**Kick-off: crop-spraying drone**

Contract sprayers and mid-sized farms need to treat small, wet or steep fields where a tractor sinks or crushes the crop. We will build an electric multirotor drone that sprays 10 litres per flight.

**Targets**
- Payload: 10 kg of liquid. Flight time: 10 minutes, taking off full and landing empty.
- Take-off mass: under 25 kg, the limit of our customers' licence class.
- Spray rate: 1 to 1.5 l/min over a strip about 4 m wide. The operator must be able to change droplet size in flight.
- The failure of one rotor drive must not end in a fall.
- Transport: one person folds it without tools or loose parts. Folded, it fits a 700 mm cube on a pickup bed.
- Landing: 3 g with a full tank, without damage.
- Environment: it works in its own spray and in dust. It need not survive immersion.
- Refilling: from a can, through a mouth at least 65 mm wide. Refilling and swapping packs need neither tools nor folding.

**It must work with**
- The battery packs customers already own: 22.2 V, 12 Ah, 180 x 74 x 62 mm, 1.6 kg, with AS150 plugs. How many we use, and how, is open.

**Business**
- 300 aircraft a year.
- Factory cost: no more than 3,500 euros, packs included. Tooling must pay back at this volume.

**Who makes it**
We are a mid-sized equipment maker with our own machining, sheet-metal, tube, plastics, rubber and 3D-printing departments. Regular suppliers cover forging, casting, extrusion, hollow mouldings, composites, gears, springs, electronics and coatings.

**Design reasoning**

**What 25 kg asks of the rotors**

Four rotors are cheapest, but losing one drops the aircraft. Eight add two arms with hinges and motors, which neither mass nor cost allows. I choose six, turning in alternate hands. If one stops, the opposite one is throttled back and the other four carry 25 x 9.81 / 4 = 61 N each. Normal hover takes 41 N each.

The propellers are 584 mm across on a 650 mm radius, so neighbouring tips pass 66 mm apart. Ideal hover power is 41^1.5 / √(2 x 1.225 x 0.268) = 324 W a rotor. Assuming 0.7 for the propeller and 0.85 for the motor gives 3.3 kW with a full tank and 2.3 kW half empty. With pump, discs and electronics I design for a mean of 2.5 kW. Two packs hold 533 Wh; 80% of that lasts 10.2 minutes. One pack, even with the mass it saves, would give about six.

At 3,600 rpm, hover needs 324 / 0.7 / 377 = 1.2 N m. A bought outrunner rated at 1.3 N m, with a 3 N m peak, drives each propeller directly, without a reducer. That is only 6% in hand on an assumed efficiency, so torque and motor temperature have to be measured on a stand before release. With one rotor out, the four need about 1.8 N m for the descent. Peak torque gives roughly 100 N of thrust; I size the structure for 120 N.

**Six arms into a 700 mm cube**

Folded sideways, each arm would run into the next hinge, 216 mm away, because it is 483 mm long from pivot to tip. So the arms fold down, 94 degrees.

Legs that hold the pivots 366 mm above the ground are then 118 mm too short. The aircraft would have to be raised one end at a time to fold, and if it slipped from the hand, it would fall on whoever folds it. Two cures have their price:
- Legs 150 mm longer, 118 mm to reach as far down as the arms and 32 mm to clear rough ground, add 4 x 150 mm of 18 x 2 mm tube, 0.16 kg, and the mass limit has no room for it.
- Hinges far enough out to clear the ground stand at a radius of about 340 mm, which makes the folded width over 800 mm.

I take the longer legs, because the folder's safety comes first; their 0.16 kg has to be saved elsewhere. The pivots stand 516 mm above the ground, and the legs pass the folded blades with over 25 mm to spare.

On the road a hook-and-loop strap ties each hanging arm against its stop, four degrees past plumb. Each strap has a sewn eye, slipped over a leg or a side rail before the cradle is put together, so none can be lost. In flight they are rolled up, and one that works loose is too short to reach a propeller.

**A hinge that thrust closes**

The pivot lies 19 mm below the arm's axis. Thrust makes 120 x 0.434 = 52 N m about it and presses the arm's flange onto the fork. With 41.5 mm from pivot to the fork's top edge, that is 1.25 kN, or 32 MPa of shear in the 5 mm pivot screw.

The latch therefore carries only the arm's weight, 4 to 5 N m. An over-centre lever presses on a sprung anvil with 175 N, 45 mm above the pivot: 7.9 N m. Disc springs take up wear. In a hard landing they give 0.7 mm, then metal meets metal. A plain locking pin would be cheaper, but rattles as it wears and can be lost.

**Arms and box: laminate for the cost**

Carbon is the stiff choice for tubes and plates. The cost aim decides for phenolic laminate, which also insulates beside open 44 V contacts. The arm tube is 30 x 2 mm. At the socket's mouth it sees 120 x 373 / 1,155 = 39 MPa, against roughly 100 MPa. The price is flexibility: at 7 GPa the rotor rises about 6 mm in hover.

The box is two 2.5 mm plates 45 mm apart, joined by six forks, six spacers and tabbed walls.

**Tank, cradle and legs**

The tank sits centrally under the box, so the balance hardly shifts as it empties. Filled to the neck's ceiling, above which air stays trapped, its body holds 8.0 litres, its funnel 0.9 and its neck 1.2. The neck reaches out past the box, so a can reaches the 74 mm mouth while the packs stay strapped on the deck above.

The legs are bent 18 x 2 mm 6061 tube. At 3 g each foot takes 184 N, 186 mm outboard: 34 N m, or 94 MPa. The cradle clamps them there, because a cross hole would weaken them where they bend most.

**Droplets set by speed**

Hydraulic nozzles tie droplet size to flow. Two motor-driven discs, 56 mm across and turning at up to 10,000 rpm, separate the two. They hang under the side arms, 1,300 mm apart. A 1.2 mm orifice at each head takes about 0.6 bar at 0.5 l/min. A 20 degree bank changes the pressure between heads by only 0.044 bar, so their flows differ by about 4%. At 0.75 l/min a head needs 1.35 + 0.3 bar for its anti-drip valve; the bought diaphragm pump gives up to 4.

**Making it at 300 a year**

- Pods and finned covers: 1,800 of each a year speak for dies in A380. The pod has 2 degrees of draft both ways from the arm's axis, and a slide forms the tube seat, which is then bored.
- Blades: injection moulded in glass-filled nylon, 1,800 of each hand.
- Hinge pieces: milled from 6061 and 7075, since they need strength and reamed holes in line.
- Tank: rotomoulded HDPE, because a blow mould costs too much for 300. The filler cap's thread is turned, which saves an unscrewing core.
- Plates: routed. Rails: sawn. Spray discs: turned acetal.

**Power, wires and hoses**

In series the packs give 44.4 V and 56 A at 2.5 kW; in parallel the current would be 113 A. A 150 A fuse links them, and the flight controller limits total throttle to suit. Each arm has its own 40 A fuse, so a fault in one leaves the others live.

Arm harnesses pass between the fork's cheeks and through the tubes, with slack for folding. Spray hoses run up the rear legs and beside the side arms' tubes. Foam seals the forks, the lamp's slot and the hatch; the floor has drain holes.

**Assembly and service**

Forks, leg sockets and electronics go onto the bottom plate while it is open. The cradle with legs, pump and tank follows, then the arms, spray heads, walls and top plate, latches, deck, and last the propellers. Four screws free the deck; the cover under it then lifts off a 180 mm hatch.

**Check against the brief**

- Payload 10 kg: to be tested. The tank takes 10.1 litres up to the neck's ceiling, only 1% in hand, and the take-off mass below leaves none.
- Customers' packs: met, two in series.
- 10 minutes: to be tested. The sum gives 10.2 minutes, but it rests on assumed efficiencies and leaves 2% in hand. If it falls short, the propeller or the mass must change.
- Under 25 kg: missed by calculation, and to be weighed. The budget is 13.7 kg plus liquid, 23.7 kg; adding up pieces, wires and hoses gives about 25.2 kg, of which the longer legs are 0.16 kg. At least 0.3 kg must go. Carbon arm tubes with 1 mm walls weigh 0.32 kg instead of 0.55, but cost more and have to be calculated; the rest must come from other pieces, first from the tank's 3 mm wall if it then still stands the 3 g landing.
- 1 to 1.5 l/min: not shown yet. The pressure suffices, but the pump doesn't give its 3 l/min and its 4 bar together; its flow at 1.65 bar must be read from the maker's curve. Droplet size in flight: the disc speed can be commanded, its effect is to be tested. The 4 m strip: to be tested.
- One drive lost: to be tested. Thrust suffices, but heading can't be held: each hand's remaining pair sits on one side, so levelling the aircraft also turns it. So I have the flight controller let it turn, keep it level and land at once.
- 700 mm cube: met, about 590 x 580 x 650 mm over the packs' leads, with the mast down.
- No tools or loose parts: met. One person: to be tested. The aircraft stands on its legs while the arms are folded one after another; on shorter legs one hand would have to hold up an end of it. Whether the straps keep the arms still on a rough road is to be tested too.
- 3 g landing: legs pass on stress when loaded straight down, 94 MPa against the 240 MPa yield of 6061-T6. In a sideways touchdown they bend harder than legs 150 mm shorter would, as the floor is 368 mm below the cradle instead of 218. That moment is still to be worked out; then the whole aircraft is to be drop-tested, with drift too.
- Spray and dust: to be tested.
- Mouth of 65 mm, and refilling and pack changes without tools: met, 74 mm.
- Cost: not costed, nor is the payback of dies and moulds; both sums are due before tooling is ordered. Laminate, the rotomoulded tank and the turned cap thread serve it.

Other weak spots: the latch has no second catch, an arm dropped onto its stop dents the fork, which needs a buffer there that isn't drawn yet, and the flexible arms need a vibration test. If a lever shakes open, its arm drops with the propeller turning as thrust fades. Nothing prevents that yet: each lever needs a sprung catch, whose hook and release by hand have to be worked out.

The model that follows still lacks the 0.3 kg saving, the lever catches and the forks' buffers. It isn't released until all three are in.

design.py (build123d, millimetres) builds the pieces and their assembly, and ends with product, the parts list, where each made piece names the folder of its shop programs. Its other words: bodies: what moves as one, the first standing still; joins: how the copies of a body hold; joints: a tree, each at 0 in the pose drawn; stops: copies that meet at the end of a range; followers: pushed along until they touch; springs: their two ends; order: each copy with the way it comes from, and how far; show: about six seconds of the product at work; carries: the load of its use; yearly: how many are made in a year; spec: the ratings, loads, sizes and flows of such a product; drives: what moves each axis; tools: tool points with their payload; balances: it walks, flies, swims or balances; harnesses: wires and cables with their ends, holds and runs, cut to length. Part 1 of 4:

FILE: design.py
"""Six-rotor folding crop sprayer with a 10 litre tank. The filler neck points to +x, the nose to -x."""
import math

from build123d import *


# ---- Layout. Heights named _Z are measured from the arms' axes, which lie ARM_HEIGHT above the floor.
ARM_HEIGHT = 535  # the folded arms hang 32 mm clear of the floor
MOTOR_R = 650
HINGE_R = 222  # the face on which fork and socket meet
ARM_ANGLES = [30 + 60 * k for k in range(6)]
SIDE_ANGLES = [60 * k for k in range(6)]
PROP_ANGLES = [60, 110, 125, 45, 65, 55]
ARMS = range(6)
CCW_ARMS, CW_ARMS, SPRAY_ARMS = ARMS[::2], ARMS[1::2], ARMS[1::3]

# ---- Screws (ISO 261 coarse pitches, ISO 273 clearance holes) and general sizes
PITCH = {3: 0.5, 4: 0.7, 6: 1}
CLEAR = {3: 3.4, 4: 4.5}
SINK_D, SINK_H = 6.72, 1.86  # head of ISO 10642 M3
THREAD_DEPTH = 6.5
SPOT_D, SPOT_DEPTH = 6, 0.5
RIVET_D, RIVET_HOLE = 3.2, 3.3
LEAD_IN = 0.5
SLIT = 1.5
DRAFT, CORE_DRAFT = 2, 3

# ---- Centre box
PLATE_T, BOX_H = 2.5, 45
PLATE_SIDE, PLATE_CORNER, PLATE_FILLET = 192, 208, 5
FLOOR_Z, ROOF_Z = -BOX_H / 2, BOX_H / 2 + PLATE_T
WALL_R, WALL_L, WALL_T, WALL_PLAY = 188, 174, 2, 0.2
TAB_L, TAB_AT, TAB_RELIEF = 24, 45, 2.2
TAB_RELIEFS = [(a * TAB_AT + b * (TAB_L + TAB_RELIEF) / 2, c * (BOX_H - WALL_PLAY) / 2) for a in (-1, 1) for b in (-1, 1) for c in (-1, 1)]
SPACER_R, SPACER_D = 172, 6
HATCH_D = 180
DECK_D, DECK_SCREW_R, DECK_GAP = 230, 108, 3
DECK_Z = ROOF_Z + DECK_GAP
HATCH_COVER_T, HATCH_SEAL_D, HATCH_SEAL_W, HATCH_SEAL_T = 0.75, 208, 7, 1.6  # the deck squeezes the cover between two foam rings
DRAIN_R, DRAIN_D = 100, 4
PRESS_NUT_HOLE = 4.2
GROMMET_HOLE, GROMMET_BORE, GROMMET_LIP = 10, 7, 1.5
FLOOR_GROMMETS = [(x, y) for x in (142, -142) for y in (115, -115)]
MAST_GROMMET, MAST_GROMMET_HOLE, MAST_GROMMET_BORE, MAST_GROMMET_LIP = (-150, 34), 6.5, 4.5, 0.8
LAMP_SLOT_AT, LAMP_SLOT = -30, (26, 10)
SEAL_T, SLOT_SEAL, LAMP_LEAD_AT, LAMP_LEAD_HOLE = 5, (36, 20), -37, 4

# ---- Arm hinge: x outward from the meeting face, z from the arm's axis
FORK_L, FORK_W, FORK_GAP = 62, 36, 24
FORK_SCREWS = [(x, y) for x in (-20, -38, -56) for y in (-15, 15)]
FORK_WINDOW, FORK_WINDOW_AT = (37, 26), -39
FORK_POCKET, FORK_POCKET_AT, FORK_POCKET_DEPTH = (11, 28), (-10, 3), 2
FORK_SEAL_X, FORK_SEAL_GRIP, FORK_SEAL_HOLE, HARNESS_Z = -20, 1, 10.5, -4
BRIDGE_L, BRIDGE_Z = 9, 11
EAR_L, EAR_R = 12, 4.5
PIVOT, PIVOT_D, PIVOT_EDGE = (-6, -19), 5, 6
LINK_PIN, LEVER_PIN, LATCH_PIN_D = (-6, 27), (19, 23.6), 4
FORK_PIN_L, LEVER_PIN_L = 35, 20  # each screw's shoulder bears in both cheeks, and its lock nut is run up only until it touches
FLANGE_T, FLANGE_TOP, FLANGE_BEVEL, FLANGE_RELIEF = 7, 31.5, 7, 1.2
BARREL_D, BARREL_END, TUBE_SEAT, CABLE_BORE = 35, 55, 8, 22
LUG_W, LUG_R = 21.8, 5.5
CLAMP_X, CLAMP_Z, CLAMP_R, CLAMP_W = (19, 45), -22, 4, 12
LINK_W, LINK_R, LINK_PLAY = 10.6, 4, 0.4
LEVER_W, LEVER_SLOT_END = 21, 30
# The lever's nose lies in the groove of a sprung anvil, 13 degrees past centre: 175 N hold the arm up, and 225 N must be passed to open it
NOSE, NOSE_R, GROOVE_R, GROOVE_DEPTH = (11, 26), 1.95, 2, 0.5
ANVIL_W, ANVIL_BOTTOM, ANVIL_TOP, ANVIL_RAMP, SHELF_END = 25, 17.8, 30.5, 1, 13
ANVIL_TRAVEL, ANVIL_RELEASE = 0.7, 0.4  # back to the flange, and forward to the keeper's head
GROOVE_X = NOSE[0] - NOSE_R
ANVIL_BACK, ANVIL_LIP = FLANGE_T + ANVIL_TRAVEL, GROOVE_X + GROOVE_DEPTH
SPRING_D, SPRING_BORE, SPRING_T, SPRING_CONE, SPRING_DISCS = 8, 4.2, 0.4, 0.2, 8  # DIN 2093 A 8, stacked alternately
SPRING_Y, SPRING_POCKET_D, SPRING_FLOOR, SPRING_PRELOAD = (-8, 8), 8.2, 1.2, 0.5
SPRING_L = SPRING_DISCS * (SPRING_T + SPRING_CONE) - SPRING_PRELOAD
KEEPER_Z, KEEPER_L, KEEPER_HOLE, KEEPER_SINK = 21, 4, 4.1, 7.5
KEEPER_STOP = ANVIL_BACK - KEEPER_L + ANVIL_RELEASE
LEVER_BACK = [(33, NOSE[1] + NOSE_R), (42, 33.5), (56, 33.5)]
LEVER_BELLY = [(56, 31.5), (47, 29), (41, BARREL_D / 2), (32, BARREL_D / 2), (18, 18.8), (14.3, NOSE[1] - NOSE_R)]
LINK_RISE, LINK_OPEN, LEVER_OPEN, LEVER_DROP = 26, 98, 52, 62
ARM_FOLD = 94  # a little past plumb, where the straps hold the hanging arms against their stops
CUTTER_R, SMALL_CUTTER_R = 5.5, 3.2  # inside corners of milled pieces

# ---- Motor pod: x outward from the rotor's axis
TUBE_D, TUBE_WALL, TUBE_BORE = 30, 2, 30.1
POD_R, POD_TOP, POD_BOTTOM, POD_WALL, POD_DECK = 37, 12, -14, 2.5, 3
POD_BLEND = 30
SLEEVE_D, SLEEVE_END, SLEEVE_ROOT, POD_SEAT = 36, -104, -41, -44
TUBE_L = MOTOR_R + POD_SEAT - HINGE_R - TUBE_SEAT
SPINE_W, SPINE_FOOT, SPINE_TOP, SPINE_DRAFT = 12, 16, 19.5, 10
SOCKET_RIVET_X, POD_RIVET_X = 30, -68
POD_PASSAGE, POD_BUSH_X, POD_BUSH_L, POD_BUSH_BORE = 18, -40, 4.5, 9
NOSE_END, NOSE_W, NOSE_ROOT_W, NOSE_TOP = 49, 38, 50, 6
RIB_X, RIB_T, RIB_H, RIB_SWEEP = range(-82, -46, 5), 2.4, 3.5, 230
POD_LUG_X, POD_LUG_T, POD_LUG_W, POD_LUG_H, POD_SLIT_L = (-100, -90), 6.4, 48.4, 6.5, 34.5
POD_CLAMP_SCREWS = [(x, y) for x in POD_LUG_X for y in (-21, 21)]
COVER_SCREW_R, COVER_BOSS_D, COVER_THREAD = 33, 7, 7
COVER_T, COVER_END, FIN_H, FIN_T, FIN_X = 2, -37.5, 5, 2, range(-35, 50, 5)
COVER_GROMMET = (-10, -23.5)
BRACKET_SCREWS, BRACKET_BOSS_D = [(2.5, -13.5), (2.5, 13.5)], 6.6
LENS_W, LENS_T, LENS_H, LENS_PLAY, LENS_SUNK = 28, 3, 13.9, 0.25, 1.2
ESC_SIZE, ESC_AT, ESC_BRIDGE_X, ESC_EAR_Y, TRANSISTOR_H = (54, 30, 1.6), 6, 12.5, 19, 1
ESC_PAD, ESC_PAD_SQUEEZE = (16, 24, 1), 0.2
ESC_SCREWS = [(ESC_BRIDGE_X, -ESC_EAR_Y), (ESC_BRIDGE_X, ESC_EAR_Y), (-17.5, 11.5)]
ESC_LIFT = ESC_PAD[2] - ESC_PAD_SQUEEZE + TRANSISTOR_H

# ---- Motor: 6215 outrunner
MOTOR_D, MOTOR_H, MOTOR_FOOT_T, MOTOR_SCREW_R = 70, 30, 5, 16
STATOR_D, STATOR_H, STATOR_Z, TEETH, MAGNETS = 62, 15, 8.5, 24, 28
SHAFT_D, BEARING_D, BEARING_W, BEARING_Z, BEARING_TUBE_D = 8, 19, 6, (1, 19), 25  # bearing 698
PILOT_D, PILOT_H = 10, 2
MOTOR_LEAD_X, MOTOR_LEAD_SLOT = 26, (14, 7)

# ---- Propeller, 23 x 8.8 inch
HUB_D, HUB_W, HUB_T, HUB_POST = 36, 22, 8, (23, 12)
HUB_SCREWS = [(x, y) for x in (-5.5, 5.5) for y in (-12, 12)]
BLADE_PIVOT_R, BLADE_BOLT_D, BLADE_ROOT_D, BLADE_ROOT_T = 24, 8, 24, 9.3
BLADE_BOLT_M, BLADE_BOLT_SUNK = 6, 2  # the bolt's shoulder bears in reamed eyes of both hub and cap
BLADE_HEEL = -11.6  # the flat where the gate is cut off
BLADE_CORE_R, BLADE_FLUTE_X, BLADE_FLUTE_Y, BLADE_FLUTE_W = (7.3, 9.1), (6.8, 44), (4.5, -3), 3  # root and neck are cored from below
BLADE_WASHER_D, BLADE_WASHER_T = 22, 1
WAVE_T, WAVE_GAP = 0.5, 0.7  # a DIN 137 wave washer presses in this gap, so that a folded blade stays; it is drawn flat
BLADE_LIFT = BLADE_WASHER_T + BLADE_ROOT_T / 2
HUB_GAP = 2 * BLADE_LIFT + WAVE_GAP
CAP_W, CAP_T, CAP_SCREW_X, CAP_RECESS_D, CAP_RECESS = 18, 4, 7.5, 7, 0.5
BLADE_FOLD, BLADE_LAG, BLADE_LEAD = 90, 108, 110
BLADE_EDGE = 0.8  # trailing edge
# The sections rise toward the tip, so that the pull (2.4 kN at 6,300 rpm) takes most of the thrust's moment: 35 MPa in the neck, 33 MPa on the bolt.
BLADE_ROWS = [  # from the bolt; leading edge y, z; trailing edge y, z; thickness
    (5, 10, 0, -10, 0, 8.2), (17, 11.5, 0.4, -13, -0.6, 8.2), (30, 13, 2.5, -20, -3.2, 7.2), (45, 15, 5.5, -30, -8.8, 5.8),
    (62, 17, 7.5, -35, -11, 4.9), (85, 17.5, 8, -33.5, -8.5, 4.4), (115, 17, 8, -30, -4.5, 4), (150, 16, 8.2, -25.5, -0.6, 3.5),
    (185, 14, 8.5, -21.5, 2.3, 3), (215, 12, 9, -17.5, 4.5, 2.6), (238, 10.5, 9.3, -14.5, 5.9, 2.2), (254, 9, 9.5, -12.5, 6.7, 2),
    (263, 6.5, 9.4, -11, 7.2, 1.7), (268, 2, 9, -8, 7.8, 1.4)]

# ---- Legs and cradle
LEG_X, LEG_Y, LEG_D, LEG_WALL = 120, 130, 18, 2
KNEE_Z, KNEE_R, LEG_SPLAY = -408, 60, 58
LEG_SOCKET_D, LEG_SOCKET_H, LEG_SOCKET_FLOOR = 26, 32, 2
LEG_FLANGE_D, LEG_FLANGE_T, LEG_SCREW_R, LEG_BOLT_DOWN = 38, 5, 15.5, 20
LEG_BORE = 18.2
FOOT_D, FOOT_L, FOOT_GRIP = 22, 16, 0.8
LEG_TOP_Z = -ROOF_Z - LEG_SOCKET_FLOOR
THIGH_L = LEG_TOP_Z - KNEE_Z
SHIN_L = (ARM_HEIGHT + KNEE_Z - FOOT_D / 2) / math.cos(math.radians(LEG_SPLAY))
RAIL_Z, RAIL_D, RAIL_WALL, RAIL_BORE = -167, 12, 1, 12.2
REAR_RAIL_WALL = 2  # the pump bracket's screws clamp across it
CORNER_H, CORNER_L, CORNER_BOSS_D, CORNER_WEB, BOLT_FLAT = 16, 36, 26, 18, 12
CORNER_BORE, CORNER_LUG_W, CORNER_LUG_END, CORNER_SCREW_X = 18.1, 12, 21, 17
RAIL_SEAT, RAIL_END, RAIL_BOLT_AT = 14, 14.5, 29

# ---- Tank
TANK_TOP_Z, TANK_BOTTOM_Z = -29, RAIL_Z + CORNER_H / 2
TANK_LOBES = [(264, 230), (208, 300)]  # the corners between them take the legs
TANK_CORNER, TANK_NOTCH, TANK_EDGE, TANK_WALL = 14, 6, 10, 3
FUNNEL, FUNNEL_CORNER, SUMP_D, SUMP_Z = (196, 206), 30, 52, -212
NECK_X, NECK_W, NECK_TOP_Z, NECK_CHIN_Z, NECK_ROOT, NECK_EDGE = 270, 104, -41, -78, (150, -146), 8
FILLER_D, FILLER_H, FILLER_PITCH, FILLER_TURNS, FILLER_THREAD_AT = 80, 20, 5, 2, 4.5
RIDGE_H, RIDGE_CREST, RIDGE_FLANK, RIDGE_PLAY, GROOVE_TIP = 2, 1, 30, 0.5, 1.2
OUTLET_D, OUTLET_H, OUTLET_THREAD_AT = 40, 17, 3.5  # the filler's thread form
GASKET_T, GASKET_SQUEEZE, MOUTH_STOCK = 2, 0.4, 1
FILLER_CAP_D, FILLER_CAP_H, FILLER_CAP_DEPTH, FILLER_CAP_RIBS, FILLER_RELIEF, VENT_D = 89, 22, 19.5, 16, 5, 4
FILLER_BORE_DEPTH = FILLER_CAP_DEPTH - 0.5
FILLER_CAP_AT = FILLER_H + GASKET_T - GASKET_SQUEEZE - FILLER_CAP_DEPTH
OUTLET_CAP_D, OUTLET_CAP_DEPTH, OUTLET_CAP_FLOOR, OUTLET_BOSS_D, OUTLET_CAP_H, OUTLET_FLATS = 54, 17, 5, 24, 34, 50
OUTLET_CAP_AT = OUTLET_H + GASKET_T - GASKET_SQUEEZE - OUTLET_CAP_DEPTH
PORT_THREAD_L, HOSE_CLAMP_W = 8, 6
PORT_D, PORT_PITCH = 13.16, 1.337  # G1/4
TANK_STRAP_Y, TANK_STRAP_W, STRAP_T = 72, 15, 1.2
TANK_STRAP_LAP = 75  # each end comes back round its rail and hooks onto the strap
ARM_STRAP_W, ARM_STRAP_ROLL, ARM_STRAP_DROP = 15, 18, 45  # the legs' straps sit below the cradle

# ---- Pump and plumbing
PUMP_X, PUMP_Y, PUMP_DROP = 155, -8, 38
PUMP_MOTOR_D, PUMP_MOTOR_L, PUMP_HEAD, PUMP_PORT_Y, PUMP_PORT_L = 44, 80, (48, 52, 48), 36, 38
PUMP_FEET = [(x, y) for x in (-26, 26) for y in (-46, -12)]
PUMP_FLANGE_T, PUMP_HEAD_GRIP, PUMP_HEAD_SCREWS = 6, 20, [(x, z) for x in (-19, 19) for z in (-19, 19)]
SWITCH_EAR_T, SWITCH_SCREW_X = 3, (-18, 18)
PUMP_BRACKET_T, PUMP_BRACKET_SEAT, PUMP_BRACKET_RIM = 7, 2, 7
PUMP_WINDOW = (38, 32)
PUMP_RAIL_SCREW_Y = (-42, -16)
PUMP_BRACKET_Z = RAIL_Z - RAIL_D / 2 + PUMP_BRACKET_SEAT - PUMP_BRACKET_T
HOSE_D, SUCTION_D = 6, 8
FITTING_L, COLLAR_H = 30, 2.5
TEE_D, TEE_REACH, TEE_Y, TEE_TIE_Y = 13, 18, 28, 11
ELBOW_ANGLE, ELBOW_DROP, ELBOW_REACH = 18, 15.5, 20
METER_X, METER_D, METER_END = 36, 24, 56

# ---- Drop tube: z from the underside of its bracket
BRACKET_T, BRACKET_X, BRACKET_W = 4, (-26, 10), 36
DROP_Z = POD_BOTTOM - COVER_T - FIN_H - BRACKET_T
DROP_PIVOT, DROP_PIVOT_HOLE, CHEEK_R, CHEEK_T = (-10, -11), 4.1, 7, 3
TONGUE_T, TONGUE_END, FRICTION_WASHER_T = 10, 8, 0.8
CHEEK_GAP = TONGUE_T + 2 * FRICTION_WASHER_T
CUP_D, CUP_TOP, CUP_SEAT, CUP_END, CUP_SLIT_L, CUP_SCREW = 20, -20, -22, -42, 17, (-16, -35)
DROP_D, DROP_WALL, DROP_L, DROP_FOLD = 16, 2, 160, 90
DROP_CABLE_HOLE, DROP_CABLE_AT, LEAD_BUSH_BORE = 7, 38, 3.6

# ---- Spray head
HEAD_D, HEAD_SHOULDER, HEAD_NECK_D, HEAD_NECK, HEAD_TOP = 48, 23, 20, 35, 66
HEAD_ROOM_D, HEAD_ROOM_TOP, HEAD_SEAT, HEAD_WIRE_HOLE, HEAD_BORE, HEAD_RIVET_AT = 31, 26, 39, 12, 16.2, 58
HEAD_RINGS, HEAD_RING_W, HEAD_RING_D = (8, 11, 14), 1, 47
HEAD_Z = DROP_Z + CUP_SEAT - DROP_L - HEAD_SEAT
LID_T, LID_SPIGOT_H, LID_PLAY, LID_SCREW_R, LID_BORE = 3, 4.5, 0.1, 19.5, 9
SEAL_GROOVE_D, SEAL_GROOVE_W, SEAL_AT = 28.6, 2, 5  # O-ring 28 x 1.5
FACE_GROOVE_R, FACE_GROOVE_W, FACE_GROOVE_DEPTH = 13, 1.5, 0.8  # O-ring 25 x 1
SPRAY_MOTOR_D, SPRAY_MOTOR_H, SPRAY_MOTOR_SCREW_X = 28, 17, 9.5
FEED_ANGLE, FEED_D, FEED_WALL, FEED_HOLE, FEED_PASSAGE = 120, 4, 0.5, 4.1, 4.3
FEED_TOP, FEED_FALL, FEED_BEND, FEED_BEND_R, FEED_TIP = 42, 46.7, 60, 8, 12.7  # the pipe is bent in to the disc's hub
VALVE_D, VALVE_L, VALVE_GRIP, ORIFICE_D = 11, 36, 11, 1.2
DISC_D, DISC_TOP, DISC_T, DISC_DISH_D, DISC_FLOOR_D, DISC_DISH, DISC_WALL = 56, -1, 5, 47, 28, 14, 2.5
DISC_GROOVES, DISC_GROOVE_W, DISC_GROOVE_DEPTH, DISC_HUB_D, DISC_BORE = 24, 2, 2, 16, 4.1
TANG_W, TANG_H, TANG_SLOT, SHAFT_END = 5, 1.4, (13, 5.1, 1.5), 8  # the slinger's tang drives the disc
CONE_D, CONE_TIP_D, CONE_H, CONE_WALL, CONE_FLOOR = 54, 28, 24, 1.5, 3

# ---- Packs and plugs
PACK, PACK_Y = (180, 74, 62), 41
PACK_STRAP_X, PACK_STRAP_W = 45, 20
PLUG_X, PLUG_Y, PLUG_D = 154, (-43, -21, 21, 43), 13  # AS150
SOCKET_UP, SOCKET_DOWN, PLUG_H = 13, 13, 30
CONTACT_D, SHROUD_BORE, SHROUD_L, SOCKET_FLANGE_D, SOCKET_FLANGE_T = 7, 10.5, 12, 16, 2.5
SHELF, SHELF_POSTS = (24, 108), [(PLUG_X, -32), (PLUG_X, 32)]
SHELF_Z = -FLOOR_Z - SOCKET_FLANGE_T - PLATE_T
BALANCE_PLUG_AT = (138, 72)

# ---- Electronics in the box
BOARD_R, BOARD_T, BOARD_POST, BOARD_HOLE, BOARD_LIFT = 73, 2, 43, 3.2, 8
BOARD_Z = FLOOR_Z + BOARD_LIFT
POWER_OUTLET_AT, SIGNAL_OUTLET_AT, BUS_HEADER_R = -5, 10, 44  # each edge of the board looks toward an arm or a unit
BATTERY_PADS = {"J1": ("MID1", 61, -12.5), "J2": ("GND", 48, -8), "J3": ("VBAT", 48, 8), "J4": ("MID2", 61, 12.5)}  # no pack reaches both ends of the series link
BATTERY_PAD_HOLE = 4.4
BUS_NETS = [*[f"PWM{k + 1}" for k in ARMS], "+5V", "TX", "RX", "GND"]
DOSING_NETS = ["+5V", "TX", "RX", "PUMP", "DISC", "GND"]
TRAY, TRAY_X, TRAY_LIFT = (76, 54), -6, 10
TRAY_Z = BOARD_Z + BOARD_T + TRAY_LIFT
FOAM = (64, 32, 2)
CONTROLLER = (72, 48, 16)
CONTROLLER_PORTS = {  # face, place along it, plug
    "power": (-1, -13, "JST GH 5"), "radio": (-1, 0, "JST GH 7"), "antenna": (-1, 13, "JST GH 6"), "bus": (2, -TRAY_X, "JST GH 10"), "lamp": (-2, 20, "JST GH 4")}
SOCKET_SIZES = {"XT30": (10.5, 5.5, 6.2), "MR30": (12, 5.8, 6.2), **{f"JST GH {pins}": (1.25 * pins + 1.6, 4.5, 3.2) for pins in (3, 4, 5, 6, 7, 10)}}
UNIT_R = 140
POWER_MODULE, POWER_MODULE_AT = (36, 28, 13), 14
RECEIVER, RECEIVER_AT, RECEIVER_PORT = (36, 22, 11), -20, (-1, 0, "JST GH 7")
DOSING_UNIT, DOSING_PORTS = (36, 48, 14), {"bus": (-1, 0, "JST GH 6"), "meter": (2, 8, "JST GH 3")}
PUMP_DRIVER, PUMP_PORT = (34, 47, 24), (-2, 8, "XT30")
DISC_DRIVER, DISC_DRIVER_AT, DISC_PORT = (36, 24, 11), (122, 12), (1, 0, "MR30")
TIE_MOUNT_H, ARM_TIE_R, LAMP_TIE, HOSE_TIES = 4, 148, (125, -42), [(162, 0, -70), (168, 48, 55)]
AERIAL_TIE, AERIAL_Y, AERIAL_BEND, AERIAL_FREE = (-104, 98, 125), 58, 16, 55

# ---- Mast and lamp
MAST_X, MAST_SCREW_R, MAST_FOOT_T, MAST_PIVOT_H = -150, 15, 2, 10
MAST_D, MAST_L, MAST_ROOT_H = 5, 140, 20
SEAT_D, SEAT_T, SEAT_HUB_D, SEAT_H, SEAT_DEPTH, MAST_BORE = 34, 2, 9, 12, 8, 5.1
ANTENNA_D, ANTENNA_H, ANTENNA_LEAD_R = 66, 15, 22
STATUS_LAMP = (9, 28, 28)

X, Y, Z = Vector(1, 0, 0), Vector(0, 1, 0), Vector(0, 0, 1)
STANDING = (Align.CENTER, Align.CENTER, Align.MIN)
HANGING = (Align.CENTER, Align.CENTER, Align.MAX)


def power_outlet(angle):
    return f"J{10 + angle // 30}"


def signal_outlet(angle):
    return f"J{30 + angle // 30}"


# ======== Features that many pieces share
def rod(d, start, way, length, mode=Mode.ADD):
    with Locations(Plane(start, z_dir=way)):
        Cylinder(d / 2, length, align=STANDING, mode=mode)


def bore(d, start, way, depth):
    rod(d, start, way, depth, Mode.SUBTRACT)


def blind_thread(m, start, way, depth=THREAD_DEPTH):
    bore(m, start, way, depth)
    bore(m - PITCH[m], start, way, depth + 2 * PITCH[m])


def lead_in(d, start, way, size=LEAD_IN):
    with Locations(Plane(start, z_dir=way)):
        Cone(d / 2 + size, d / 2, size, align=STANDING, mode=Mode.SUBTRACT)


def sunk_hole(start, way, depth):
    bore(CLEAR[3], start, way, depth)
    lead_in(CLEAR[3], start, way, (SINK_D - CLEAR[3]) / 2)


def half_section(points, plane=Plane.XZ):
    with BuildSketch(plane) as section:
        with BuildLine():
            Polyline(points, close=True)
        make_face()
    return section.sketch


def polar(r, angle):
    return r * math.cos(math.radians(angle)), r * math.sin(math.radians(angle))


def ring_of(r, count, start=0):
    return [polar(r, start + 360 * i / count) for i in range(count)]


def across(point, y):
    """A point of a side view, moved across to y."""
    return point[0], y, point[1]


LEG_PLACES = [Location((sx * LEG_X, sy * LEG_Y), 45 + 90 * i) for i, (sx, sy) in enumerate([(1, 1), (-1, 1), (-1, -1), (1, -1)])]
LEG_SCREWS = ring_of(LEG_SCREW_R, 3, 60)
BOARD_POSTS = [(x * BOARD_POST / 2, y * BOARD_POST / 2) for x in (-1, 1) for y in (-1, 1)]
PLATE_SCREWS = [tuple(Vector(HINGE_R + x, y).rotate(Axis.Z, a))[:2] for a in ARM_ANGLES for x, y in FORK_SCREWS] + ring_of(SPACER_R, 6)
DECK_SCREWS = ring_of(DECK_SCREW_R, 4)
MAST_SCREWS = ring_of(MAST_SCREW_R, 4, 45)
COVER_SCREWS = ring_of(COVER_SCREW_R, 4, 45)
MOTOR_SCREWS = ring_of(MOTOR_SCREW_R, 4, 45)
LID_SCREWS = ring_of(LID_SCREW_R, 3, 60)
FEED_AT = polar(LID_SCREW_R, FEED_ANGLE)
RAIL_WAYS = [(Vector(polar(1, angle)), Vector(polar(1, -angle))) for angle in (-45, 45)]  # into a cradle corner, and across the rail
SUMP = Pos(0, 0, SUMP_Z) * Rot(X=180)


def plate_outline():
    with BuildSketch() as outline:
        RegularPolygon(PLATE_SIDE, 6, major_radius=False, rotation=30)
        RegularPolygon(PLATE_CORNER, 6, major_radius=False, mode=Mode.INTERSECT)
        fillet(outline.vertices(), PLATE_FILLET)
        with PolarLocations(WALL_R, 6), Locations((0, -TAB_AT), (0, TAB_AT)):
            SlotCenterToCenter(TAB_L, WALL_T + WALL_PLAY, rotation=90, mode=Mode.SUBTRACT)
    return outline.sketch


def make_top_plate():
    with BuildPart() as plate:
        extrude(plate_outline(), PLATE_T)
        with BuildSketch():
            Circle(HATCH_D / 2)
            with Locations(DECK_SCREWS):
                Circle(PRESS_NUT_HOLE / 2)
            with Locations([(PLUG_X, y) for y in PLUG_Y]):
                Circle(PLUG_D / 2 + 0.25)
            with Locations((MAST_X, 0)), Locations(MAST_SCREWS):
                Circle(CLEAR[3] / 2)
            with Locations(MAST_GROMMET):
                Circle(MAST_GROMMET_HOLE / 2)
        extrude(amount=PLATE_T, mode=Mode.SUBTRACT)
        with Locations([(x, y, PLATE_T) for x, y in PLATE_SCREWS]):
            CounterSinkHole(CLEAR[3] / 2, SINK_D / 2, PLATE_T, 90)
    return plate.part


def make_bottom_plate():
    with BuildPart() as plate:
        extrude(plate_outline(), PLATE_T)
        with BuildSketch():
            with Locations(LEG_PLACES), Locations(LEG_SCREWS):
                Circle(CLEAR[3] / 2)
            with Locations(FLOOR_GROMMETS):
                Circle(GROMMET_HOLE / 2)
            with PolarLocations(DRAIN_R, 6):
                Circle(DRAIN_D / 2)
        extrude(amount=PLATE_T, mode=Mode.SUBTRACT)
        with Locations([Plane(at, z_dir=-Z) for at in PLATE_SCREWS + BOARD_POSTS + SHELF_POSTS]):
            CounterSinkHole(CLEAR[3] / 2, SINK_D / 2, PLATE_T, 90)
    return plate.part


def wall_outline():
    with BuildSketch() as outline:
        Rectangle(WALL_L, BOX_H - WALL_PLAY)
        with GridLocations(2 * TAB_AT, 0, 2, 1):
            Rectangle(TAB_L, BOX_H + 2 * PLATE_T)
        with Locations(TAB_RELIEFS):
            Circle(TAB_RELIEF / 2, mode=Mode.SUBTRACT)
    return outline.sketch


def make_side_wall():
    with BuildPart() as wall:
        extrude(wall_outline(), WALL_T)
    return wall.part


def make_rear_wall():
    with BuildPart() as wall:
        extrude(wall_outline(), WALL_T)
        with BuildSketch(), Locations((LAMP_SLOT_AT, 0)):
            RectangleRounded(*LAMP_SLOT, 2.5)
        extrude(amount=WALL_T, mode=Mode.SUBTRACT)
    return wall.part


def make_battery_deck():
    with BuildPart() as deck:
        with BuildSketch():
            Circle(DECK_D / 2)
            with GridLocations(2 * PACK_STRAP_X, 2 * PACK_Y, 2, 2), GridLocations(0, PACK[1] - STRAP_T, 1, 2):
                SlotCenterToCenter(PACK_STRAP_W, 4.5, mode=Mode.SUBTRACT)
        extrude(amount=PLATE_T)
        with Locations([(x, y, PLATE_T) for x, y in DECK_SCREWS]):
            CounterSinkHole(CLEAR[3] / 2, SINK_D / 2, PLATE_T, 90)
    return deck.part


def make_hatch_cover():
    """Lies under the straps' slots; the deck's spacers locate it"""
    with BuildPart() as cover:
        with BuildSketch():
            Circle(DECK_SCREW_R)
            with Locations(DECK_SCREWS):
                Circle(SPACER_D / 2 + 0.15, mode=Mode.SUBTRACT)
        extrude(amount=HATCH_COVER_T)
    return cover.part


def make_hatch_seal():
    return make_washer(HATCH_SEAL_D - 2 * HATCH_SEAL_W, HATCH_SEAL_D, HATCH_SEAL_T)


def make_slot_seal():
    """Closed-cell foam behind the rear wall's slot, with a hole for the lamp's lead"""
    with BuildPart() as seal:
        with BuildSketch():
            with Locations((LAMP_SLOT_AT, 0)):
                RectangleRounded(*SLOT_SEAL, 3)
            with Locations((LAMP_LEAD_AT, 0)):
                Circle(LAMP_LEAD_HOLE / 2, mode=Mode.SUBTRACT)
        extrude(amount=SEAL_T)
    return seal.part


def make_fork_seal():
    """Closed-cell foam that shuts the box between a fork's cheeks, round the arm's harness"""
    with BuildPart() as seal:
        with BuildSketch():
            Rectangle(FORK_GAP + FORK_SEAL_GRIP, BOX_H + FORK_SEAL_GRIP)
            with Locations((0, HARNESS_Z)):
                Circle(FORK_SEAL_HOLE / 2, mode=Mode.SUBTRACT)
        extrude(amount=SEAL_T)
    return seal.part


def make_socket_shelf():
    """The sockets' flanges stand on it, and the top plate holds them down"""
    with BuildPart() as shelf:
        with BuildSketch(), Locations((PLUG_X, 0)):
            RectangleRounded(*SHELF, PLATE_FILLET)
            with Locations([(0, y) for y in PLUG_Y]):
                Circle(PLUG_D / 2 + 0.1, mode=Mode.SUBTRACT)
        extrude(amount=PLATE_T)
        with Locations([(x, y, PLATE_T) for x, y in SHELF_POSTS]):
            CounterSinkHole(CLEAR[3] / 2, SINK_D / 2, PLATE_T, 90)
    return shelf.part


def make_controller_tray():
    with BuildPart() as tray:
        with BuildSketch(), Locations((TRAY_X, 0)):
            RectangleRounded(*TRAY, PLATE_FILLET)
        extrude(amount=PLATE_T)
        with Locations([(x, y, PLATE_T) for x, y in BOARD_POSTS]):
            CounterSinkHole(CLEAR[3] / 2, SINK_D / 2, PLATE_T, 90)
    return tray.part


def make_distribution_board():
    """Joins the packs in series and feeds arms and units"""
    with BuildPart() as board:
        with BuildSketch():
            RegularPolygon(BOARD_R, 12, major_radius=False, rotation=15)
            with Locations(BOARD_POSTS):
                Circle(BOARD_HOLE / 2, mode=Mode.SUBTRACT)
            with Locations([(x, y) for _, x, y in BATTERY_PADS.values()]):
                Circle(BATTERY_PAD_HOLE / 2, mode=Mode.SUBTRACT)
        extrude(amount=BOARD_T)
    return board.part


# ======== Arm hinge and its latch
def make_hinge_fork():
    out, down = polar(1, ARM_FOLD)
    back, heel = [PIVOT[1] - (PIVOT_EDGE - (x - PIVOT[0]) * out) / down for x in (-EAR_L, 0)]  # the folded socket's flange lies against this face
    with BuildPart() as fork:
        with BuildSketch(Plane.XZ) as side:
            Polygon((-FORK_L, -BOX_H / 2), (-EAR_L, -BOX_H / 2), (-EAR_L, back), (0, heel), (0, BOX_H / 2), (-FORK_L, BOX_H / 2), align=None)
            fillet(side.vertices().sort_by_distance((0, heel))[0], PIVOT_EDGE + 0.5)
            with Locations(LINK_PIN):
                Circle(EAR_R)
                Rectangle(2 * EAR_R, 2 * EAR_R, align=(Align.CENTER, Align.MAX))
            with Locations((FORK_WINDOW_AT, 0)):
                RectangleRounded(*FORK_WINDOW, CUTTER_R, mode=Mode.SUBTRACT)
        extrude(amount=FORK_W / 2, both=True)
        with BuildSketch(), Locations((-BRIDGE_L, 0)):
            RectangleRounded(2 * FORK_L, FORK_GAP, CUTTER_R, align=(Align.MAX, Align.CENTER))
        extrude(amount=BOX_H, both=True, mode=Mode.SUBTRACT)
        with Locations((0, 0, BRIDGE_Z)):
            Box(FORK_L, FORK_GAP, BOX_H, align=HANGING, mode=Mode.SUBTRACT)
        with Locations((0, 0, BOX_H / 2)):
            Box(FORK_L, FORK_GAP, BOX_H, align=STANDING, mode=Mode.SUBTRACT)
        with BuildSketch(Plane.XZ.offset(FORK_W / 2), Plane.XZ.offset(-FORK_W / 2)), Locations(FORK_POCKET_AT):
            RectangleRounded(*FORK_POCKET, SMALL_CUTTER_R)
        extrude(amount=FORK_POCKET_DEPTH, both=True, mode=Mode.SUBTRACT)
        for pin, d in ((PIVOT, PIVOT_D), (LINK_PIN, LATCH_PIN_D)):  # reamed in line through both cheeks
            bore(d, across(pin, FORK_W / 2), -Y, FORK_W)
            lead_in(d, across(pin, FORK_W / 2), -Y, 0.3)
        for x, y in FORK_SCREWS:
            blind_thread(3, (x, y, BOX_H / 2), -Z)
            blind_thread(3, (x, y, -BOX_H / 2), Z)
    return fork.part


def make_arm_socket():
    heel, keel = PIVOT[1] - PIVOT_EDGE, CLAMP_Z - CLAMP_R
    with BuildPart() as socket:
        with BuildSketch(Plane.YZ.offset(FLANGE_T)) as section:
            Circle(BARREL_D / 2)
            Rectangle(CLAMP_W, -keel, align=(Align.CENTER, Align.MAX))
            fillet([v for v in section.vertices() if keel + 1 < v.Y < -1], CUTTER_R)
        extrude(amount=BARREL_END - FLANGE_T)
        with BuildSketch(Plane.XZ) as side:  # leaves two clamp lugs of the keel
            Rectangle(2 * BARREL_END, BARREL_D)
            Rectangle(2 * FLANGE_T, -2 * keel)
            with Locations([(x, CLAMP_Z) for x in CLAMP_X]):
                Circle(CLAMP_R)
                Rectangle(2 * CLAMP_R, 2 * CLAMP_R, align=(Align.CENTER, Align.MIN))
            fillet([v for v in side.vertices() if abs(v.Y + BARREL_D / 2) < 0.01 and 0 < v.X < BARREL_END - 1], SMALL_CUTTER_R)
            Rectangle(2 * BARREL_END, BARREL_D, align=(Align.CENTER, Align.MIN))
        extrude(amount=BARREL_D, both=True, mode=Mode.INTERSECT)
        with BuildSketch(Plane.YZ) as flange, Locations((0, heel)):
            Rectangle(FORK_W, FLANGE_TOP - heel, align=(Align.CENTER, Align.MIN))
            chamfer(flange.vertices().group_by(Axis.Y)[-1], FLANGE_BEVEL)
            fillet(flange.vertices(), 2)
        extrude(amount=FLANGE_T)
        with BuildSketch(Plane.XZ), Locations((0, FLANGE_TOP)):  # clears the link
            RegularPolygon(FLANGE_RELIEF, 4)
        extrude(amount=FORK_W, both=True, mode=Mode.SUBTRACT)
        with BuildSketch(Plane.XZ), Locations(PIVOT):
            Circle(LUG_R)
            Rectangle(-PIVOT[0], 2 * LUG_R, align=(Align.MIN, Align.CENTER))
        extrude(amount=LUG_W / 2, both=True)
        bore(TUBE_BORE, (TUBE_SEAT, 0, 0), X, BARREL_END)
        lead_in(TUBE_BORE, (BARREL_END, 0, 0), -X)
        bore(CABLE_BORE, (0, 0, 0), X, TUBE_SEAT)
        lead_in(CABLE_BORE, (0, 0, 0), X, 1)
        bore(PIVOT_D, across(PIVOT, -LUG_W), Y, 2 * LUG_W)
        bore(RIVET_HOLE, (SOCKET_RIVET_X, -BARREL_D, 0), Y, 2 * BARREL_D)
        for y in SPRING_Y:
            bore(SPRING_POCKET_D, (SPRING_FLOOR, y, NOSE[1]), X, FLANGE_T)
        bore(KEEPER_HOLE, (0, 0, KEEPER_Z), X, FLANGE_T)
        bore(KEEPER_SINK, (0, 0, KEEPER_Z), X, KEEPER_STOP)
        for x in CLAMP_X:
            bore(SPOT_D, (x, CLAMP_W / 2 - SPOT_DEPTH, CLAMP_Z), Y, CLAMP_W)
            bore(CLEAR[3], (x, 0, CLAMP_Z), Y, CLAMP_W)
            bore(3, (x, 0, CLAMP_Z), -Y, CLAMP_W)
        Box(3 * BARREL_END, SLIT, BARREL_D, align=HANGING, mode=Mode.SUBTRACT)
    return socket.part


def make_latch_link():
    half = (Vector(LEVER_PIN) - Vector(LINK_PIN)) / 2
    reach = half.length
    with BuildPart() as link:
        with BuildSketch(Plane.XZ):
            with Locations(Plane(Vector(LINK_PIN) + half, x_dir=half, z_dir=Z)):
                Circle(reach + LINK_R)
                Circle(reach - LINK_R, mode=Mode.SUBTRACT)
                Rectangle(4 * reach, 2 * reach, align=(Align.CENTER, Align.MAX), mode=Mode.SUBTRACT)
            with Locations(LINK_PIN, LEVER_PIN):
                Circle(LINK_R)
        extrude(amount=LINK_W / 2, both=True)
        rod(2 * LINK_R - 1, across(LINK_PIN, (LINK_PLAY - FORK_GAP) / 2), Y, FORK_GAP - LINK_PLAY)
        for pin in (LINK_PIN, LEVER_PIN):
            bore(LATCH_PIN_D, across(pin, -FORK_GAP), Y, 2 * FORK_GAP)
    return link.part


def make_latch_lever():
    over, under = [Vector(NOSE) + polar(NOSE_R, angle) for angle in (90, 270)]
    with BuildPart() as lever:
        with BuildSketch(Plane.XZ):
            with BuildLine():
                FilletPolyline(over, *LEVER_BACK, radius=CUTTER_R)
                Line(LEVER_BACK[-1], LEVER_BELLY[0])
                FilletPolyline(*LEVER_BELLY, under, radius=SMALL_CUTTER_R)
                ThreePointArc(under, (NOSE[0] - NOSE_R, NOSE[1]), over)
            make_face()
        extrude(amount=LEVER_W / 2, both=True)
        with BuildSketch(), Locations((LEVER_SLOT_END, 0)):
            RectangleRounded(LEVER_SLOT_END, LINK_W + LINK_PLAY, SMALL_CUTTER_R, align=(Align.MAX, Align.CENTER))
        extrude(amount=BOX_H, mode=Mode.SUBTRACT)
        bore(LATCH_PIN_D, across(LEVER_PIN, LEVER_W / 2), -Y, LEVER_W)
        lead_in(LATCH_PIN_D, across(LEVER_PIN, LEVER_W / 2), -Y, 0.3)
    return lever.part


def make_latch_anvil():
    """Its shelf leads the lever's nose into the groove, and its lip keeps it there"""
    shelf = NOSE[1] - GROOVE_R
    with BuildPart() as anvil:
        with BuildSketch(Plane.XZ) as side:
            Polygon((ANVIL_BACK, ANVIL_BOTTOM), (SHELF_END, ANVIL_BOTTOM), (SHELF_END, shelf), (ANVIL_LIP, shelf), (ANVIL_LIP, ANVIL_TOP), (ANVIL_BACK, ANVIL_TOP), align=None)
            chamfer(side.vertices().sort_by_distance((ANVIL_LIP, ANVIL_TOP))[0], ANVIL_RAMP)
            with Locations((GROOVE_X + GROOVE_R, NOSE[1])):
                Circle(GROOVE_R, mode=Mode.SUBTRACT)
        extrude(amount=ANVIL_W / 2, both=True)
        for y in SPRING_Y:
            rod(SPRING_POCKET_D - 0.15, (ANVIL_BACK, y, NOSE[1]), -X, ANVIL_BACK - SPRING_FLOOR - SPRING_L)
        bore(3, (ANVIL_BACK, 0, KEEPER_Z), X, SHELF_END)
    return anvil.part


def make_latch_spring():
    """The stack as fitted."""
    outer, inner, pitch, land = SPRING_D / 2, SPRING_BORE / 2, SPRING_L / SPRING_DISCS, 0.15
    with BuildPart() as stack:
        with BuildSketch(Plane.XZ):
            Polygon((inner, 0), (outer, 0), (outer, SPRING_L), (inner, SPRING_L), align=None)
            for n in range(SPRING_DISCS + 1):
                mouth, apex, gap = (outer, inner + land, SPRING_T - pitch) if n % 2 else (inner, outer - land, pitch - SPRING_T)
                Polygon((mouth, n * pitch - gap), (apex, n * pitch), (mouth, n * pitch + gap), align=None, mode=Mode.SUBTRACT)
        revolve(axis=Axis.Z)
    return stack.part


def make_arm_tube():
    with BuildPart() as tube:
        rod(TUBE_D, (0, 0, 0), X, TUBE_L)
        bore(TUBE_D - 2 * TUBE_WALL, (0, 0, 0), X, TUBE_L)
        bore(RIVET_HOLE, (SOCKET_RIVET_X - TUBE_SEAT, -TUBE_D, 0), Y, 2 * TUBE_D)
        bore(RIVET_HOLE, (TUBE_L + POD_RIVET_X - POD_SEAT, 0, 0), Z, TUBE_D)
    return tube.part


# ======== Motor pod
def pod_plan(inset=0.0, start=SLEEVE_END, z=0.0):
    """The round body running into the sleeve, cut off at x = start."""
    with BuildSketch(Plane.XY.offset(z)) as plan:
        Circle(POD_R - inset)
        Rectangle(-RIB_X[-1], SLEEVE_D + 1 - 2 * inset, align=(Align.MAX, Align.CENTER))
        fillet([v for v in plan.vertices() if -POD_R < v.X < 0], POD_BLEND + inset)
        with Locations((start, 0)):
            Rectangle(-2 * SLEEVE_END, 3 * POD_R, align=(Align.MIN, Align.CENTER), mode=Mode.INTERSECT)
    return plan.sketch


def nose_plan(inset=0.0, z=0.0):
    root, tip = NOSE_ROOT_W / 2 - inset, NOSE_W / 2 - inset
    with BuildSketch(Plane.XY.offset(z)) as plan:
        Polygon((10, -root), (NOSE_END - inset, -tip), (NOSE_END - inset, tip), (10, root), align=None)
        fillet(plan.vertices(), 4 - inset)
    return plan.sketch


def pod_skin():
    """The pod's outside, drafted both ways from the parting at z = 0."""
    r = SLEEVE_D / 2
    rib_plane = Plane.XY.rotated((-90 - RIB_SWEEP / 2, 0, 0))
    with BuildPart() as skin:
        for plan, top in ((pod_plan(), POD_TOP), (nose_plan(), NOSE_TOP)):
            extrude(plan, top, taper=DRAFT)
            extrude(plan, POD_BOTTOM, taper=DRAFT)
        revolve(half_section([(SLEEVE_END, 0), (-POD_R + 1, 0), (-POD_R + 1, POD_TOP - 1), (SLEEVE_ROOT, r), (SLEEVE_END, r)]), Axis.X)
        for x in RIB_X:
            rib = [(x - RIB_T / 2, r - 1), (x + RIB_T / 2, r - 1), (x + RIB_T / 4, r + RIB_H), (x - RIB_T / 4, r + RIB_H)]
            revolve(half_section(rib, rib_plane), Axis.X, RIB_SWEEP)
        with BuildSketch(Plane.XY.offset(SPINE_FOOT)), Locations((SLEEVE_END, 0)):
            Rectangle(SLEEVE_ROOT - SLEEVE_END, SPINE_W, align=(Align.MIN, Align.CENTER))
        extrude(amount=SPINE_TOP - SPINE_FOOT, taper=SPINE_DRAFT)
        with BuildSketch(), Locations([(x, 0) for x in POD_LUG_X]):
            SlotOverall(POD_LUG_W, POD_LUG_T, rotation=90)
        extrude(amount=POD_LUG_H, both=True, taper=DRAFT)
    return skin.part


def pod_room():
    """The controller's room with the lamp's window, drawn from below"""
    ceiling = POD_TOP - POD_DECK
    with BuildPart() as room:
        extrude(pod_plan(POD_WALL, COVER_END + 2, POD_BOTTOM), ceiling - POD_BOTTOM, taper=DRAFT)
        extrude(nose_plan(POD_WALL, POD_BOTTOM), NOSE_TOP - POD_WALL - POD_BOTTOM, taper=DRAFT)
        with BuildSketch(Plane.XY.offset(POD_BOTTOM)), Locations((NOSE_END - 1, 0)):
            Rectangle(8, LENS_W)
        extrude(amount=LENS_H, taper=CORE_DRAFT)
        with Locations([(x, y, POD_BOTTOM) for x, y in COVER_SCREWS]):
            Cone(COVER_BOSS_D / 2, COVER_BOSS_D / 2 + 0.8, ceiling - POD_BOTTOM, align=STANDING, mode=Mode.SUBTRACT)
        with BuildSketch(Plane.XY.offset(ceiling)):
            Circle(BEARING_D / 2)
            with Locations((MOTOR_LEAD_X, 0)):
                SlotOverall(*MOTOR_LEAD_SLOT, rotation=90)
        extrude(amount=POD_DECK, taper=2 * CORE_DRAFT)
    return room.part


def pod_core():
    """The slide's core: the tube's seat with stock for boring, and the cables' passage."""
    r, way = TUBE_D / 2, POD_PASSAGE / 2
    with BuildPart() as core:
        revolve(half_section([(SLEEVE_END, 0), (COVER_END + 4, 0), (COVER_END + 4, way - 0.5), (POD_BUSH_X, way), (POD_SEAT, r - TUBE_WALL),
                              (POD_SEAT - 0.5, r - 1.6), (SLEEVE_END, r - 0.3)], Plane.XY), Axis.X)
    return core.part

def make_motor_pod():
    with BuildPart() as pod:
        add(pod_skin())
        add([pod_room(), pod_core()], mode=Mode.SUBTRACT)
        bore(TUBE_BORE, (SLEEVE_END, 0, 0), X, POD_SEAT - SLEEVE_END)
        lead_in(TUBE_BORE, (SLEEVE_END, 0, 0), X)
        with Locations((SLEEVE_END, 0, 0)):
            Box(2 * POD_SLIT_L, 2 * POD_LUG_W, SLIT, mode=Mode.SUBTRACT)
        for at in POD_CLAMP_SCREWS:
            bore(CLEAR[3], at, Z, POD_LUG_H)
            bore(3, at, -Z, POD_LUG_H)
        for x, y in MOTOR_SCREWS:
            bore(CLEAR[4], (x, y, POD_TOP), -Z, POD_DECK)
        for x, y in COVER_SCREWS:
            blind_thread(3, (x, y, POD_BOTTOM), Z, COVER_THREAD)
        bore(RIVET_HOLE, (POD_RIVET_X, 0, 0), Z, SLEEVE_D)
    return pod.part


def cover_casting():
    """The controller's heat sink, hanging from the pod's rim at z = 0."""
    underside = Plane.XY.offset(-COVER_T)
    with BuildPart() as cover:
        extrude(pod_plan(0.5, COVER_END) + nose_plan(0.5), -COVER_T)
        with BuildSketch(underside) as field:
            add(pod_plan(1.5, COVER_END) + nose_plan(1.5))
        for x in FIN_X:
            span = (field.sketch_local & Pos(x, 0) * Face.make_rect(FIN_T, 3 * POD_R)).vertices()
            half = min(abs(v.Y) for v in span)
            if any(abs(x - sx) < 4.5 for sx, _ in COVER_SCREWS):  # stops short of the screws' heads
                half = COVER_SCREWS[0][1] - 4
            low = COVER_GROMMET[1] + 8 if abs(x - COVER_GROMMET[0]) < 8.5 else -half
            with BuildSketch(underside, mode=Mode.PRIVATE) as fin, Locations((x, (half + low) / 2)):
                Rectangle(FIN_T, half - low)
            extrude(fin.sketch, -FIN_H, taper=CORE_DRAFT)
        with Locations([(x, y, -COVER_T) for x, y in BRACKET_SCREWS + ESC_SCREWS]):
            Cone(BRACKET_BOSS_D / 2, BRACKET_BOSS_D / 2 + 0.3, FIN_H, align=HANGING)
        with Locations(ESC_SCREWS):
            Cone(BRACKET_BOSS_D / 2 + 0.1, BRACKET_BOSS_D / 2, ESC_LIFT, align=STANDING)
    return cover.part


def make_pod_cover():
    with BuildPart() as cover:
        add(cover_casting())
        bore(GROMMET_HOLE, COVER_GROMMET, -Z, COVER_T)  # drains the pod, or lets a spray motor's lead out
        for at in COVER_SCREWS:
            bore(CLEAR[3], at, -Z, COVER_T)
        for at in BRACKET_SCREWS:
            bore(3, at, -Z, COVER_T + FIN_H)
        for x, y in ESC_SCREWS:
            bore(3, (x, y, ESC_LIFT), -Z, ESC_LIFT + COVER_T + FIN_H)
    return cover.part


def make_lamp_lens():
    """Stands on the cover, sunk in the pod's window."""
    with BuildPart() as lens:
        with BuildSketch():
            Rectangle(LENS_T, LENS_W - LENS_PLAY)
        extrude(amount=LENS_H - LENS_PLAY, taper=CORE_DRAFT)
    return lens.part


def make_speed_controller():
    length, width, t = ESC_SIZE
    with BuildPart() as esc:
        with BuildSketch():
            with Locations((ESC_AT, 0)):
                Rectangle(length, width)
            with Locations((ESC_BRIDGE_X, 0)):
                SlotCenterToCenter(2 * ESC_EAR_Y, 8, rotation=90)
            with Locations(ESC_SCREWS):
                Circle(CLEAR[3] / 2, mode=Mode.SUBTRACT)
        extrude(amount=t)
        with Locations((ESC_AT + length / 2 + 4, 0, 0)):
            Box(8, 22, t, align=STANDING)
            with Locations((3.5, 0, 0)):  # the navigation light's board and its three diodes
                Box(1, 22, 11, align=STANDING)
                with Locations([(1, y, 6) for y in (-7, 0, 7)]):
                    Box(1.6, 5, 5)
        with Locations((ESC_BRIDGE_X, 0)), GridLocations(7, 8, 2, 3):  # the bridge's six transistors, which the screws press on the pad
            Box(5, 6, TRANSISTOR_H, align=HANGING)
        for y in (-10, 10):  # bus capacitors
            rod(9, (-12, y, t + 4.3), X, 17)
        with Locations((0, 0, t)):
            Box(7, 7, 1.2, align=STANDING)
    return esc.part


def make_pod_bush():
    """Grips the arm's harness where it enters the pod."""
    with BuildPart() as bush:
        revolve(half_section([(0, POD_BUSH_BORE / 2), (0, POD_PASSAGE / 2 + 0.3), (POD_BUSH_L, POD_PASSAGE / 2), (POD_BUSH_L, POD_BUSH_BORE / 2)], Plane.XY), Axis.X)
    return bush.part


def make_thermal_pad():
    with BuildPart() as pad:
        Box(*ESC_PAD, align=STANDING)
    return pad.part


# ======== Motor, bought whole
def make_motor_base():
    low, high = BEARING_Z
    with BuildPart() as base:
        Cone(MOTOR_D / 2 - 2, MOTOR_D / 2, MOTOR_FOOT_T, align=STANDING)
        Cylinder(MOTOR_SCREW_R + 3.5, MOTOR_FOOT_T + 2, align=STANDING)
        Cylinder(BEARING_TUBE_D / 2, high + BEARING_W, align=STANDING)
        bore(BEARING_D - 2, (0, 0, 0), Z, MOTOR_H)
        bore(BEARING_D, (0, 0, 0), Z, low + BEARING_W)
        bore(BEARING_D, (0, 0, high), Z, BEARING_W)
        for at in MOTOR_SCREWS:
            bore(4, at, Z, MOTOR_FOOT_T + 2)
    return base.part


def make_motor_stator():
    with BuildPart() as stator:
        with BuildSketch():
            Circle(STATOR_D / 2)
            with PolarLocations(STATOR_D / 2, TEETH, 180 / TEETH):
                Rectangle(19, 1.6, mode=Mode.SUBTRACT)
            with PolarLocations(16.5, 6):
                Circle(2.5, mode=Mode.SUBTRACT)
            Circle(BEARING_TUBE_D / 2, mode=Mode.SUBTRACT)
        extrude(amount=STATOR_H)
        with Locations((0, 0, STATOR_H / 2)), PolarLocations(STATOR_D / 2 - 5, TEETH):  # the coils' heads
            Box(7, 4, STATOR_H + 5)
    return stator.part


def make_motor_bell():
    r, skirt, roof = MOTOR_D / 2, MOTOR_FOOT_T + 1, MOTOR_H - 3.5
    inner, shaft = r - 1.7, SHAFT_D / 2 - 0.02
    with BuildPart() as bell:
        revolve(half_section([(0, -1), (shaft, -1), (shaft, 0.1), (3.8, 0.1), (3.8, 1), (shaft, 1), (shaft, BEARING_Z[1] + BEARING_W), (5.5, BEARING_Z[1] + BEARING_W),
                              (5.5, roof - 1), (19, roof - 1), (20, roof), (inner, roof), (inner, skirt), (r, skirt), (r, MOTOR_H - 3), (r - 1.5, MOTOR_H - 1.5),
                              (HUB_D / 2 + 1.5, MOTOR_H - 1.5), (HUB_D / 2, MOTOR_H), (PILOT_D / 2 - 0.02, MOTOR_H), (PILOT_D / 2 - 0.02, MOTOR_H + PILOT_H), (0, MOTOR_H + PILOT_H)]), Axis.Z)
        with Locations((0, 0, STATOR_Z)), PolarLocations(STATOR_D / 2 + 1.5, MAGNETS):
            Box(2.2, 5.5, STATOR_H, align=STANDING)
        for x, y in HUB_SCREWS:
            bore(3, (x, y, MOTOR_H), -Z, 5)
    return bell.part


def make_motor_bearing():
    inner, outer, w = SHAFT_D / 2, BEARING_D / 2, BEARING_W
    with BuildPart() as bearing:
        revolve(half_section([(inner, 0), (5.75, 0), (5.75, 0.4), (8, 0.4), (8, 0), (outer, 0), (outer, w), (8, w), (8, w - 0.4), (5.75, w - 0.4), (5.75, w), (inner, w)]), Axis.Z)
    return bearing.part


def make_motor_circlip():
    with BuildPart() as clip:
        with BuildSketch():
            Circle(5.5)
            Circle(3.8, mode=Mode.SUBTRACT)
            Rectangle(1.8, 8, align=(Align.CENTER, Align.MAX), mode=Mode.SUBTRACT)
        extrude(amount=0.8)
    return clip.part


# ======== Propeller
def make_propeller_hub():
    with BuildPart() as hub:
        with BuildSketch() as plan:
            Circle(HUB_D / 2)
            SlotCenterToCenter(2 * BLADE_PIVOT_R, HUB_W)
            fillet([v for v in plan.vertices() if abs(v.X) < HUB_D / 2], CUTTER_R)
        extrude(amount=HUB_T)
        with BuildSketch():
            RectangleRounded(*HUB_POST, 3)
        extrude(amount=HUB_T + HUB_GAP)
        bore(PILOT_D, (0, 0, 0), Z, PILOT_H + 0.5)
        lead_in(PILOT_D, (0, 0, 0), Z)
        for at in HUB_SCREWS:
            bore(CLEAR[3], at, Z, HUB_T)
        for side in (-1, 1):
            bore(BLADE_BOLT_M, (side * BLADE_PIVOT_R, 0, 0), Z, HUB_T)
            bore(BLADE_BOLT_D, (side * BLADE_PIVOT_R, 0, HUB_T), -Z, BLADE_BOLT_SUNK)
            blind_thread(3, (side * CAP_SCREW_X, 0, HUB_T + HUB_GAP), -Z)
    return hub.part


def make_propeller_cap():
    with BuildPart() as cap:
        with BuildSketch():
            SlotCenterToCenter(2 * BLADE_PIVOT_R, CAP_W)
            with GridLocations(2 * BLADE_PIVOT_R, 0, 2, 1):
                Circle(BLADE_BOLT_D / 2, mode=Mode.SUBTRACT)
            with GridLocations(2 * CAP_SCREW_X, 0, 2, 1):
                Circle(CLEAR[3] / 2, mode=Mode.SUBTRACT)
        extrude(amount=CAP_T)
        bore(CAP_RECESS_D, (0, 0, CAP_T), -Z, CAP_RECESS)
    return cap.part


def blade_point(row, along, side, hand):
    """A point of a section, at a fraction of its chord; side is 1 on top, -1 below and 0 on the camber line."""
    x, y0, z0, y1, z1, thick = row
    nose, chord = Vector(x, y0, z0), Vector(0, y1 - y0, z1 - z0)
    camber = 0.16 * min(x / 60, 1) * chord.length * along * (1 - along)
    half = 1.3 * (thick - BLADE_EDGE / 2) * math.sqrt(along) * (1 - along) + BLADE_EDGE / 2 * math.sqrt(along)
    point = nose + chord * along + chord.normalized().cross(X) * (camber + side * half)
    return Vector(x, hand * point.Y, point.Z)


def blade_section(row, hand):
    steps = range(-8, 9)
    points = [blade_point(row, (i / 8) ** 2, math.copysign(1, i), hand) for i in steps]
    return Face(Wire([Edge.make_spline(points, parameters=[float(i) for i in steps]), Edge.make_line(points[-1], points[0])]))


def blade_cores(hand):
    (inner, outer), (start, stop), depth = BLADE_CORE_R, BLADE_FLUTE_X, BLADE_ROOT_T / 2 + 1
    flare = depth * math.tan(math.radians(DRAFT))
    with BuildPart() as cores:
        revolve(half_section([(inner, 0), (outer, 0), (outer + flare, -depth), (inner - flare, -depth)]), Axis.Z)
        with BuildSketch(), Locations([((start + stop) / 2, hand * y) for y in BLADE_FLUTE_Y]):
            SlotOverall(stop - start, BLADE_FLUTE_W)
        extrude(amount=-depth, taper=-DRAFT)
    return cores.part


def blade(hand):
    """Blades are weighed and paired."""
    with BuildPart() as wing:
        loft([blade_section(row, hand) for row in BLADE_ROWS])
        with BuildSketch():
            Circle(BLADE_ROOT_D / 2)
        extrude(amount=BLADE_ROOT_T / 2, both=True, taper=DRAFT)
        Hole(BLADE_BOLT_D / 2 + 0.1)
        add(blade_cores(hand), mode=Mode.SUBTRACT)
        split(bisect_by=Plane.YZ.offset(BLADE_HEEL))
    return wing.part


def make_blade_ccw():
    return blade(1)


def make_blade_cw():
    return blade(-1)


# ======== Legs and cradle
def leg_end():
    out, down = polar(SHIN_L, 90 - LEG_SPLAY)
    return out, 0, -THIGH_L - down


def make_leg():
    with BuildPart() as leg:
        with BuildLine():
            FilletPolyline((0, 0, 0), (0, 0, -THIGH_L), leg_end(), radius=KNEE_R)
        with BuildSketch():
            Circle(LEG_D / 2)
            Circle(LEG_D / 2 - LEG_WALL, mode=Mode.SUBTRACT)
        sweep()
        bore(CLEAR[3], (-LEG_D, 0, LEG_SOCKET_FLOOR - LEG_BOLT_DOWN), X, 2 * LEG_D)
    return leg.part


LEG_SOCKET_SKIN = [(LEG_SOCKET_D / 2 - 1, -LEG_SOCKET_H), (LEG_SOCKET_D / 2, 1 - LEG_SOCKET_H), (LEG_SOCKET_D / 2, -LEG_FLANGE_T), (LEG_FLANGE_D / 2, -LEG_FLANGE_T), (LEG_FLANGE_D / 2, 0)]
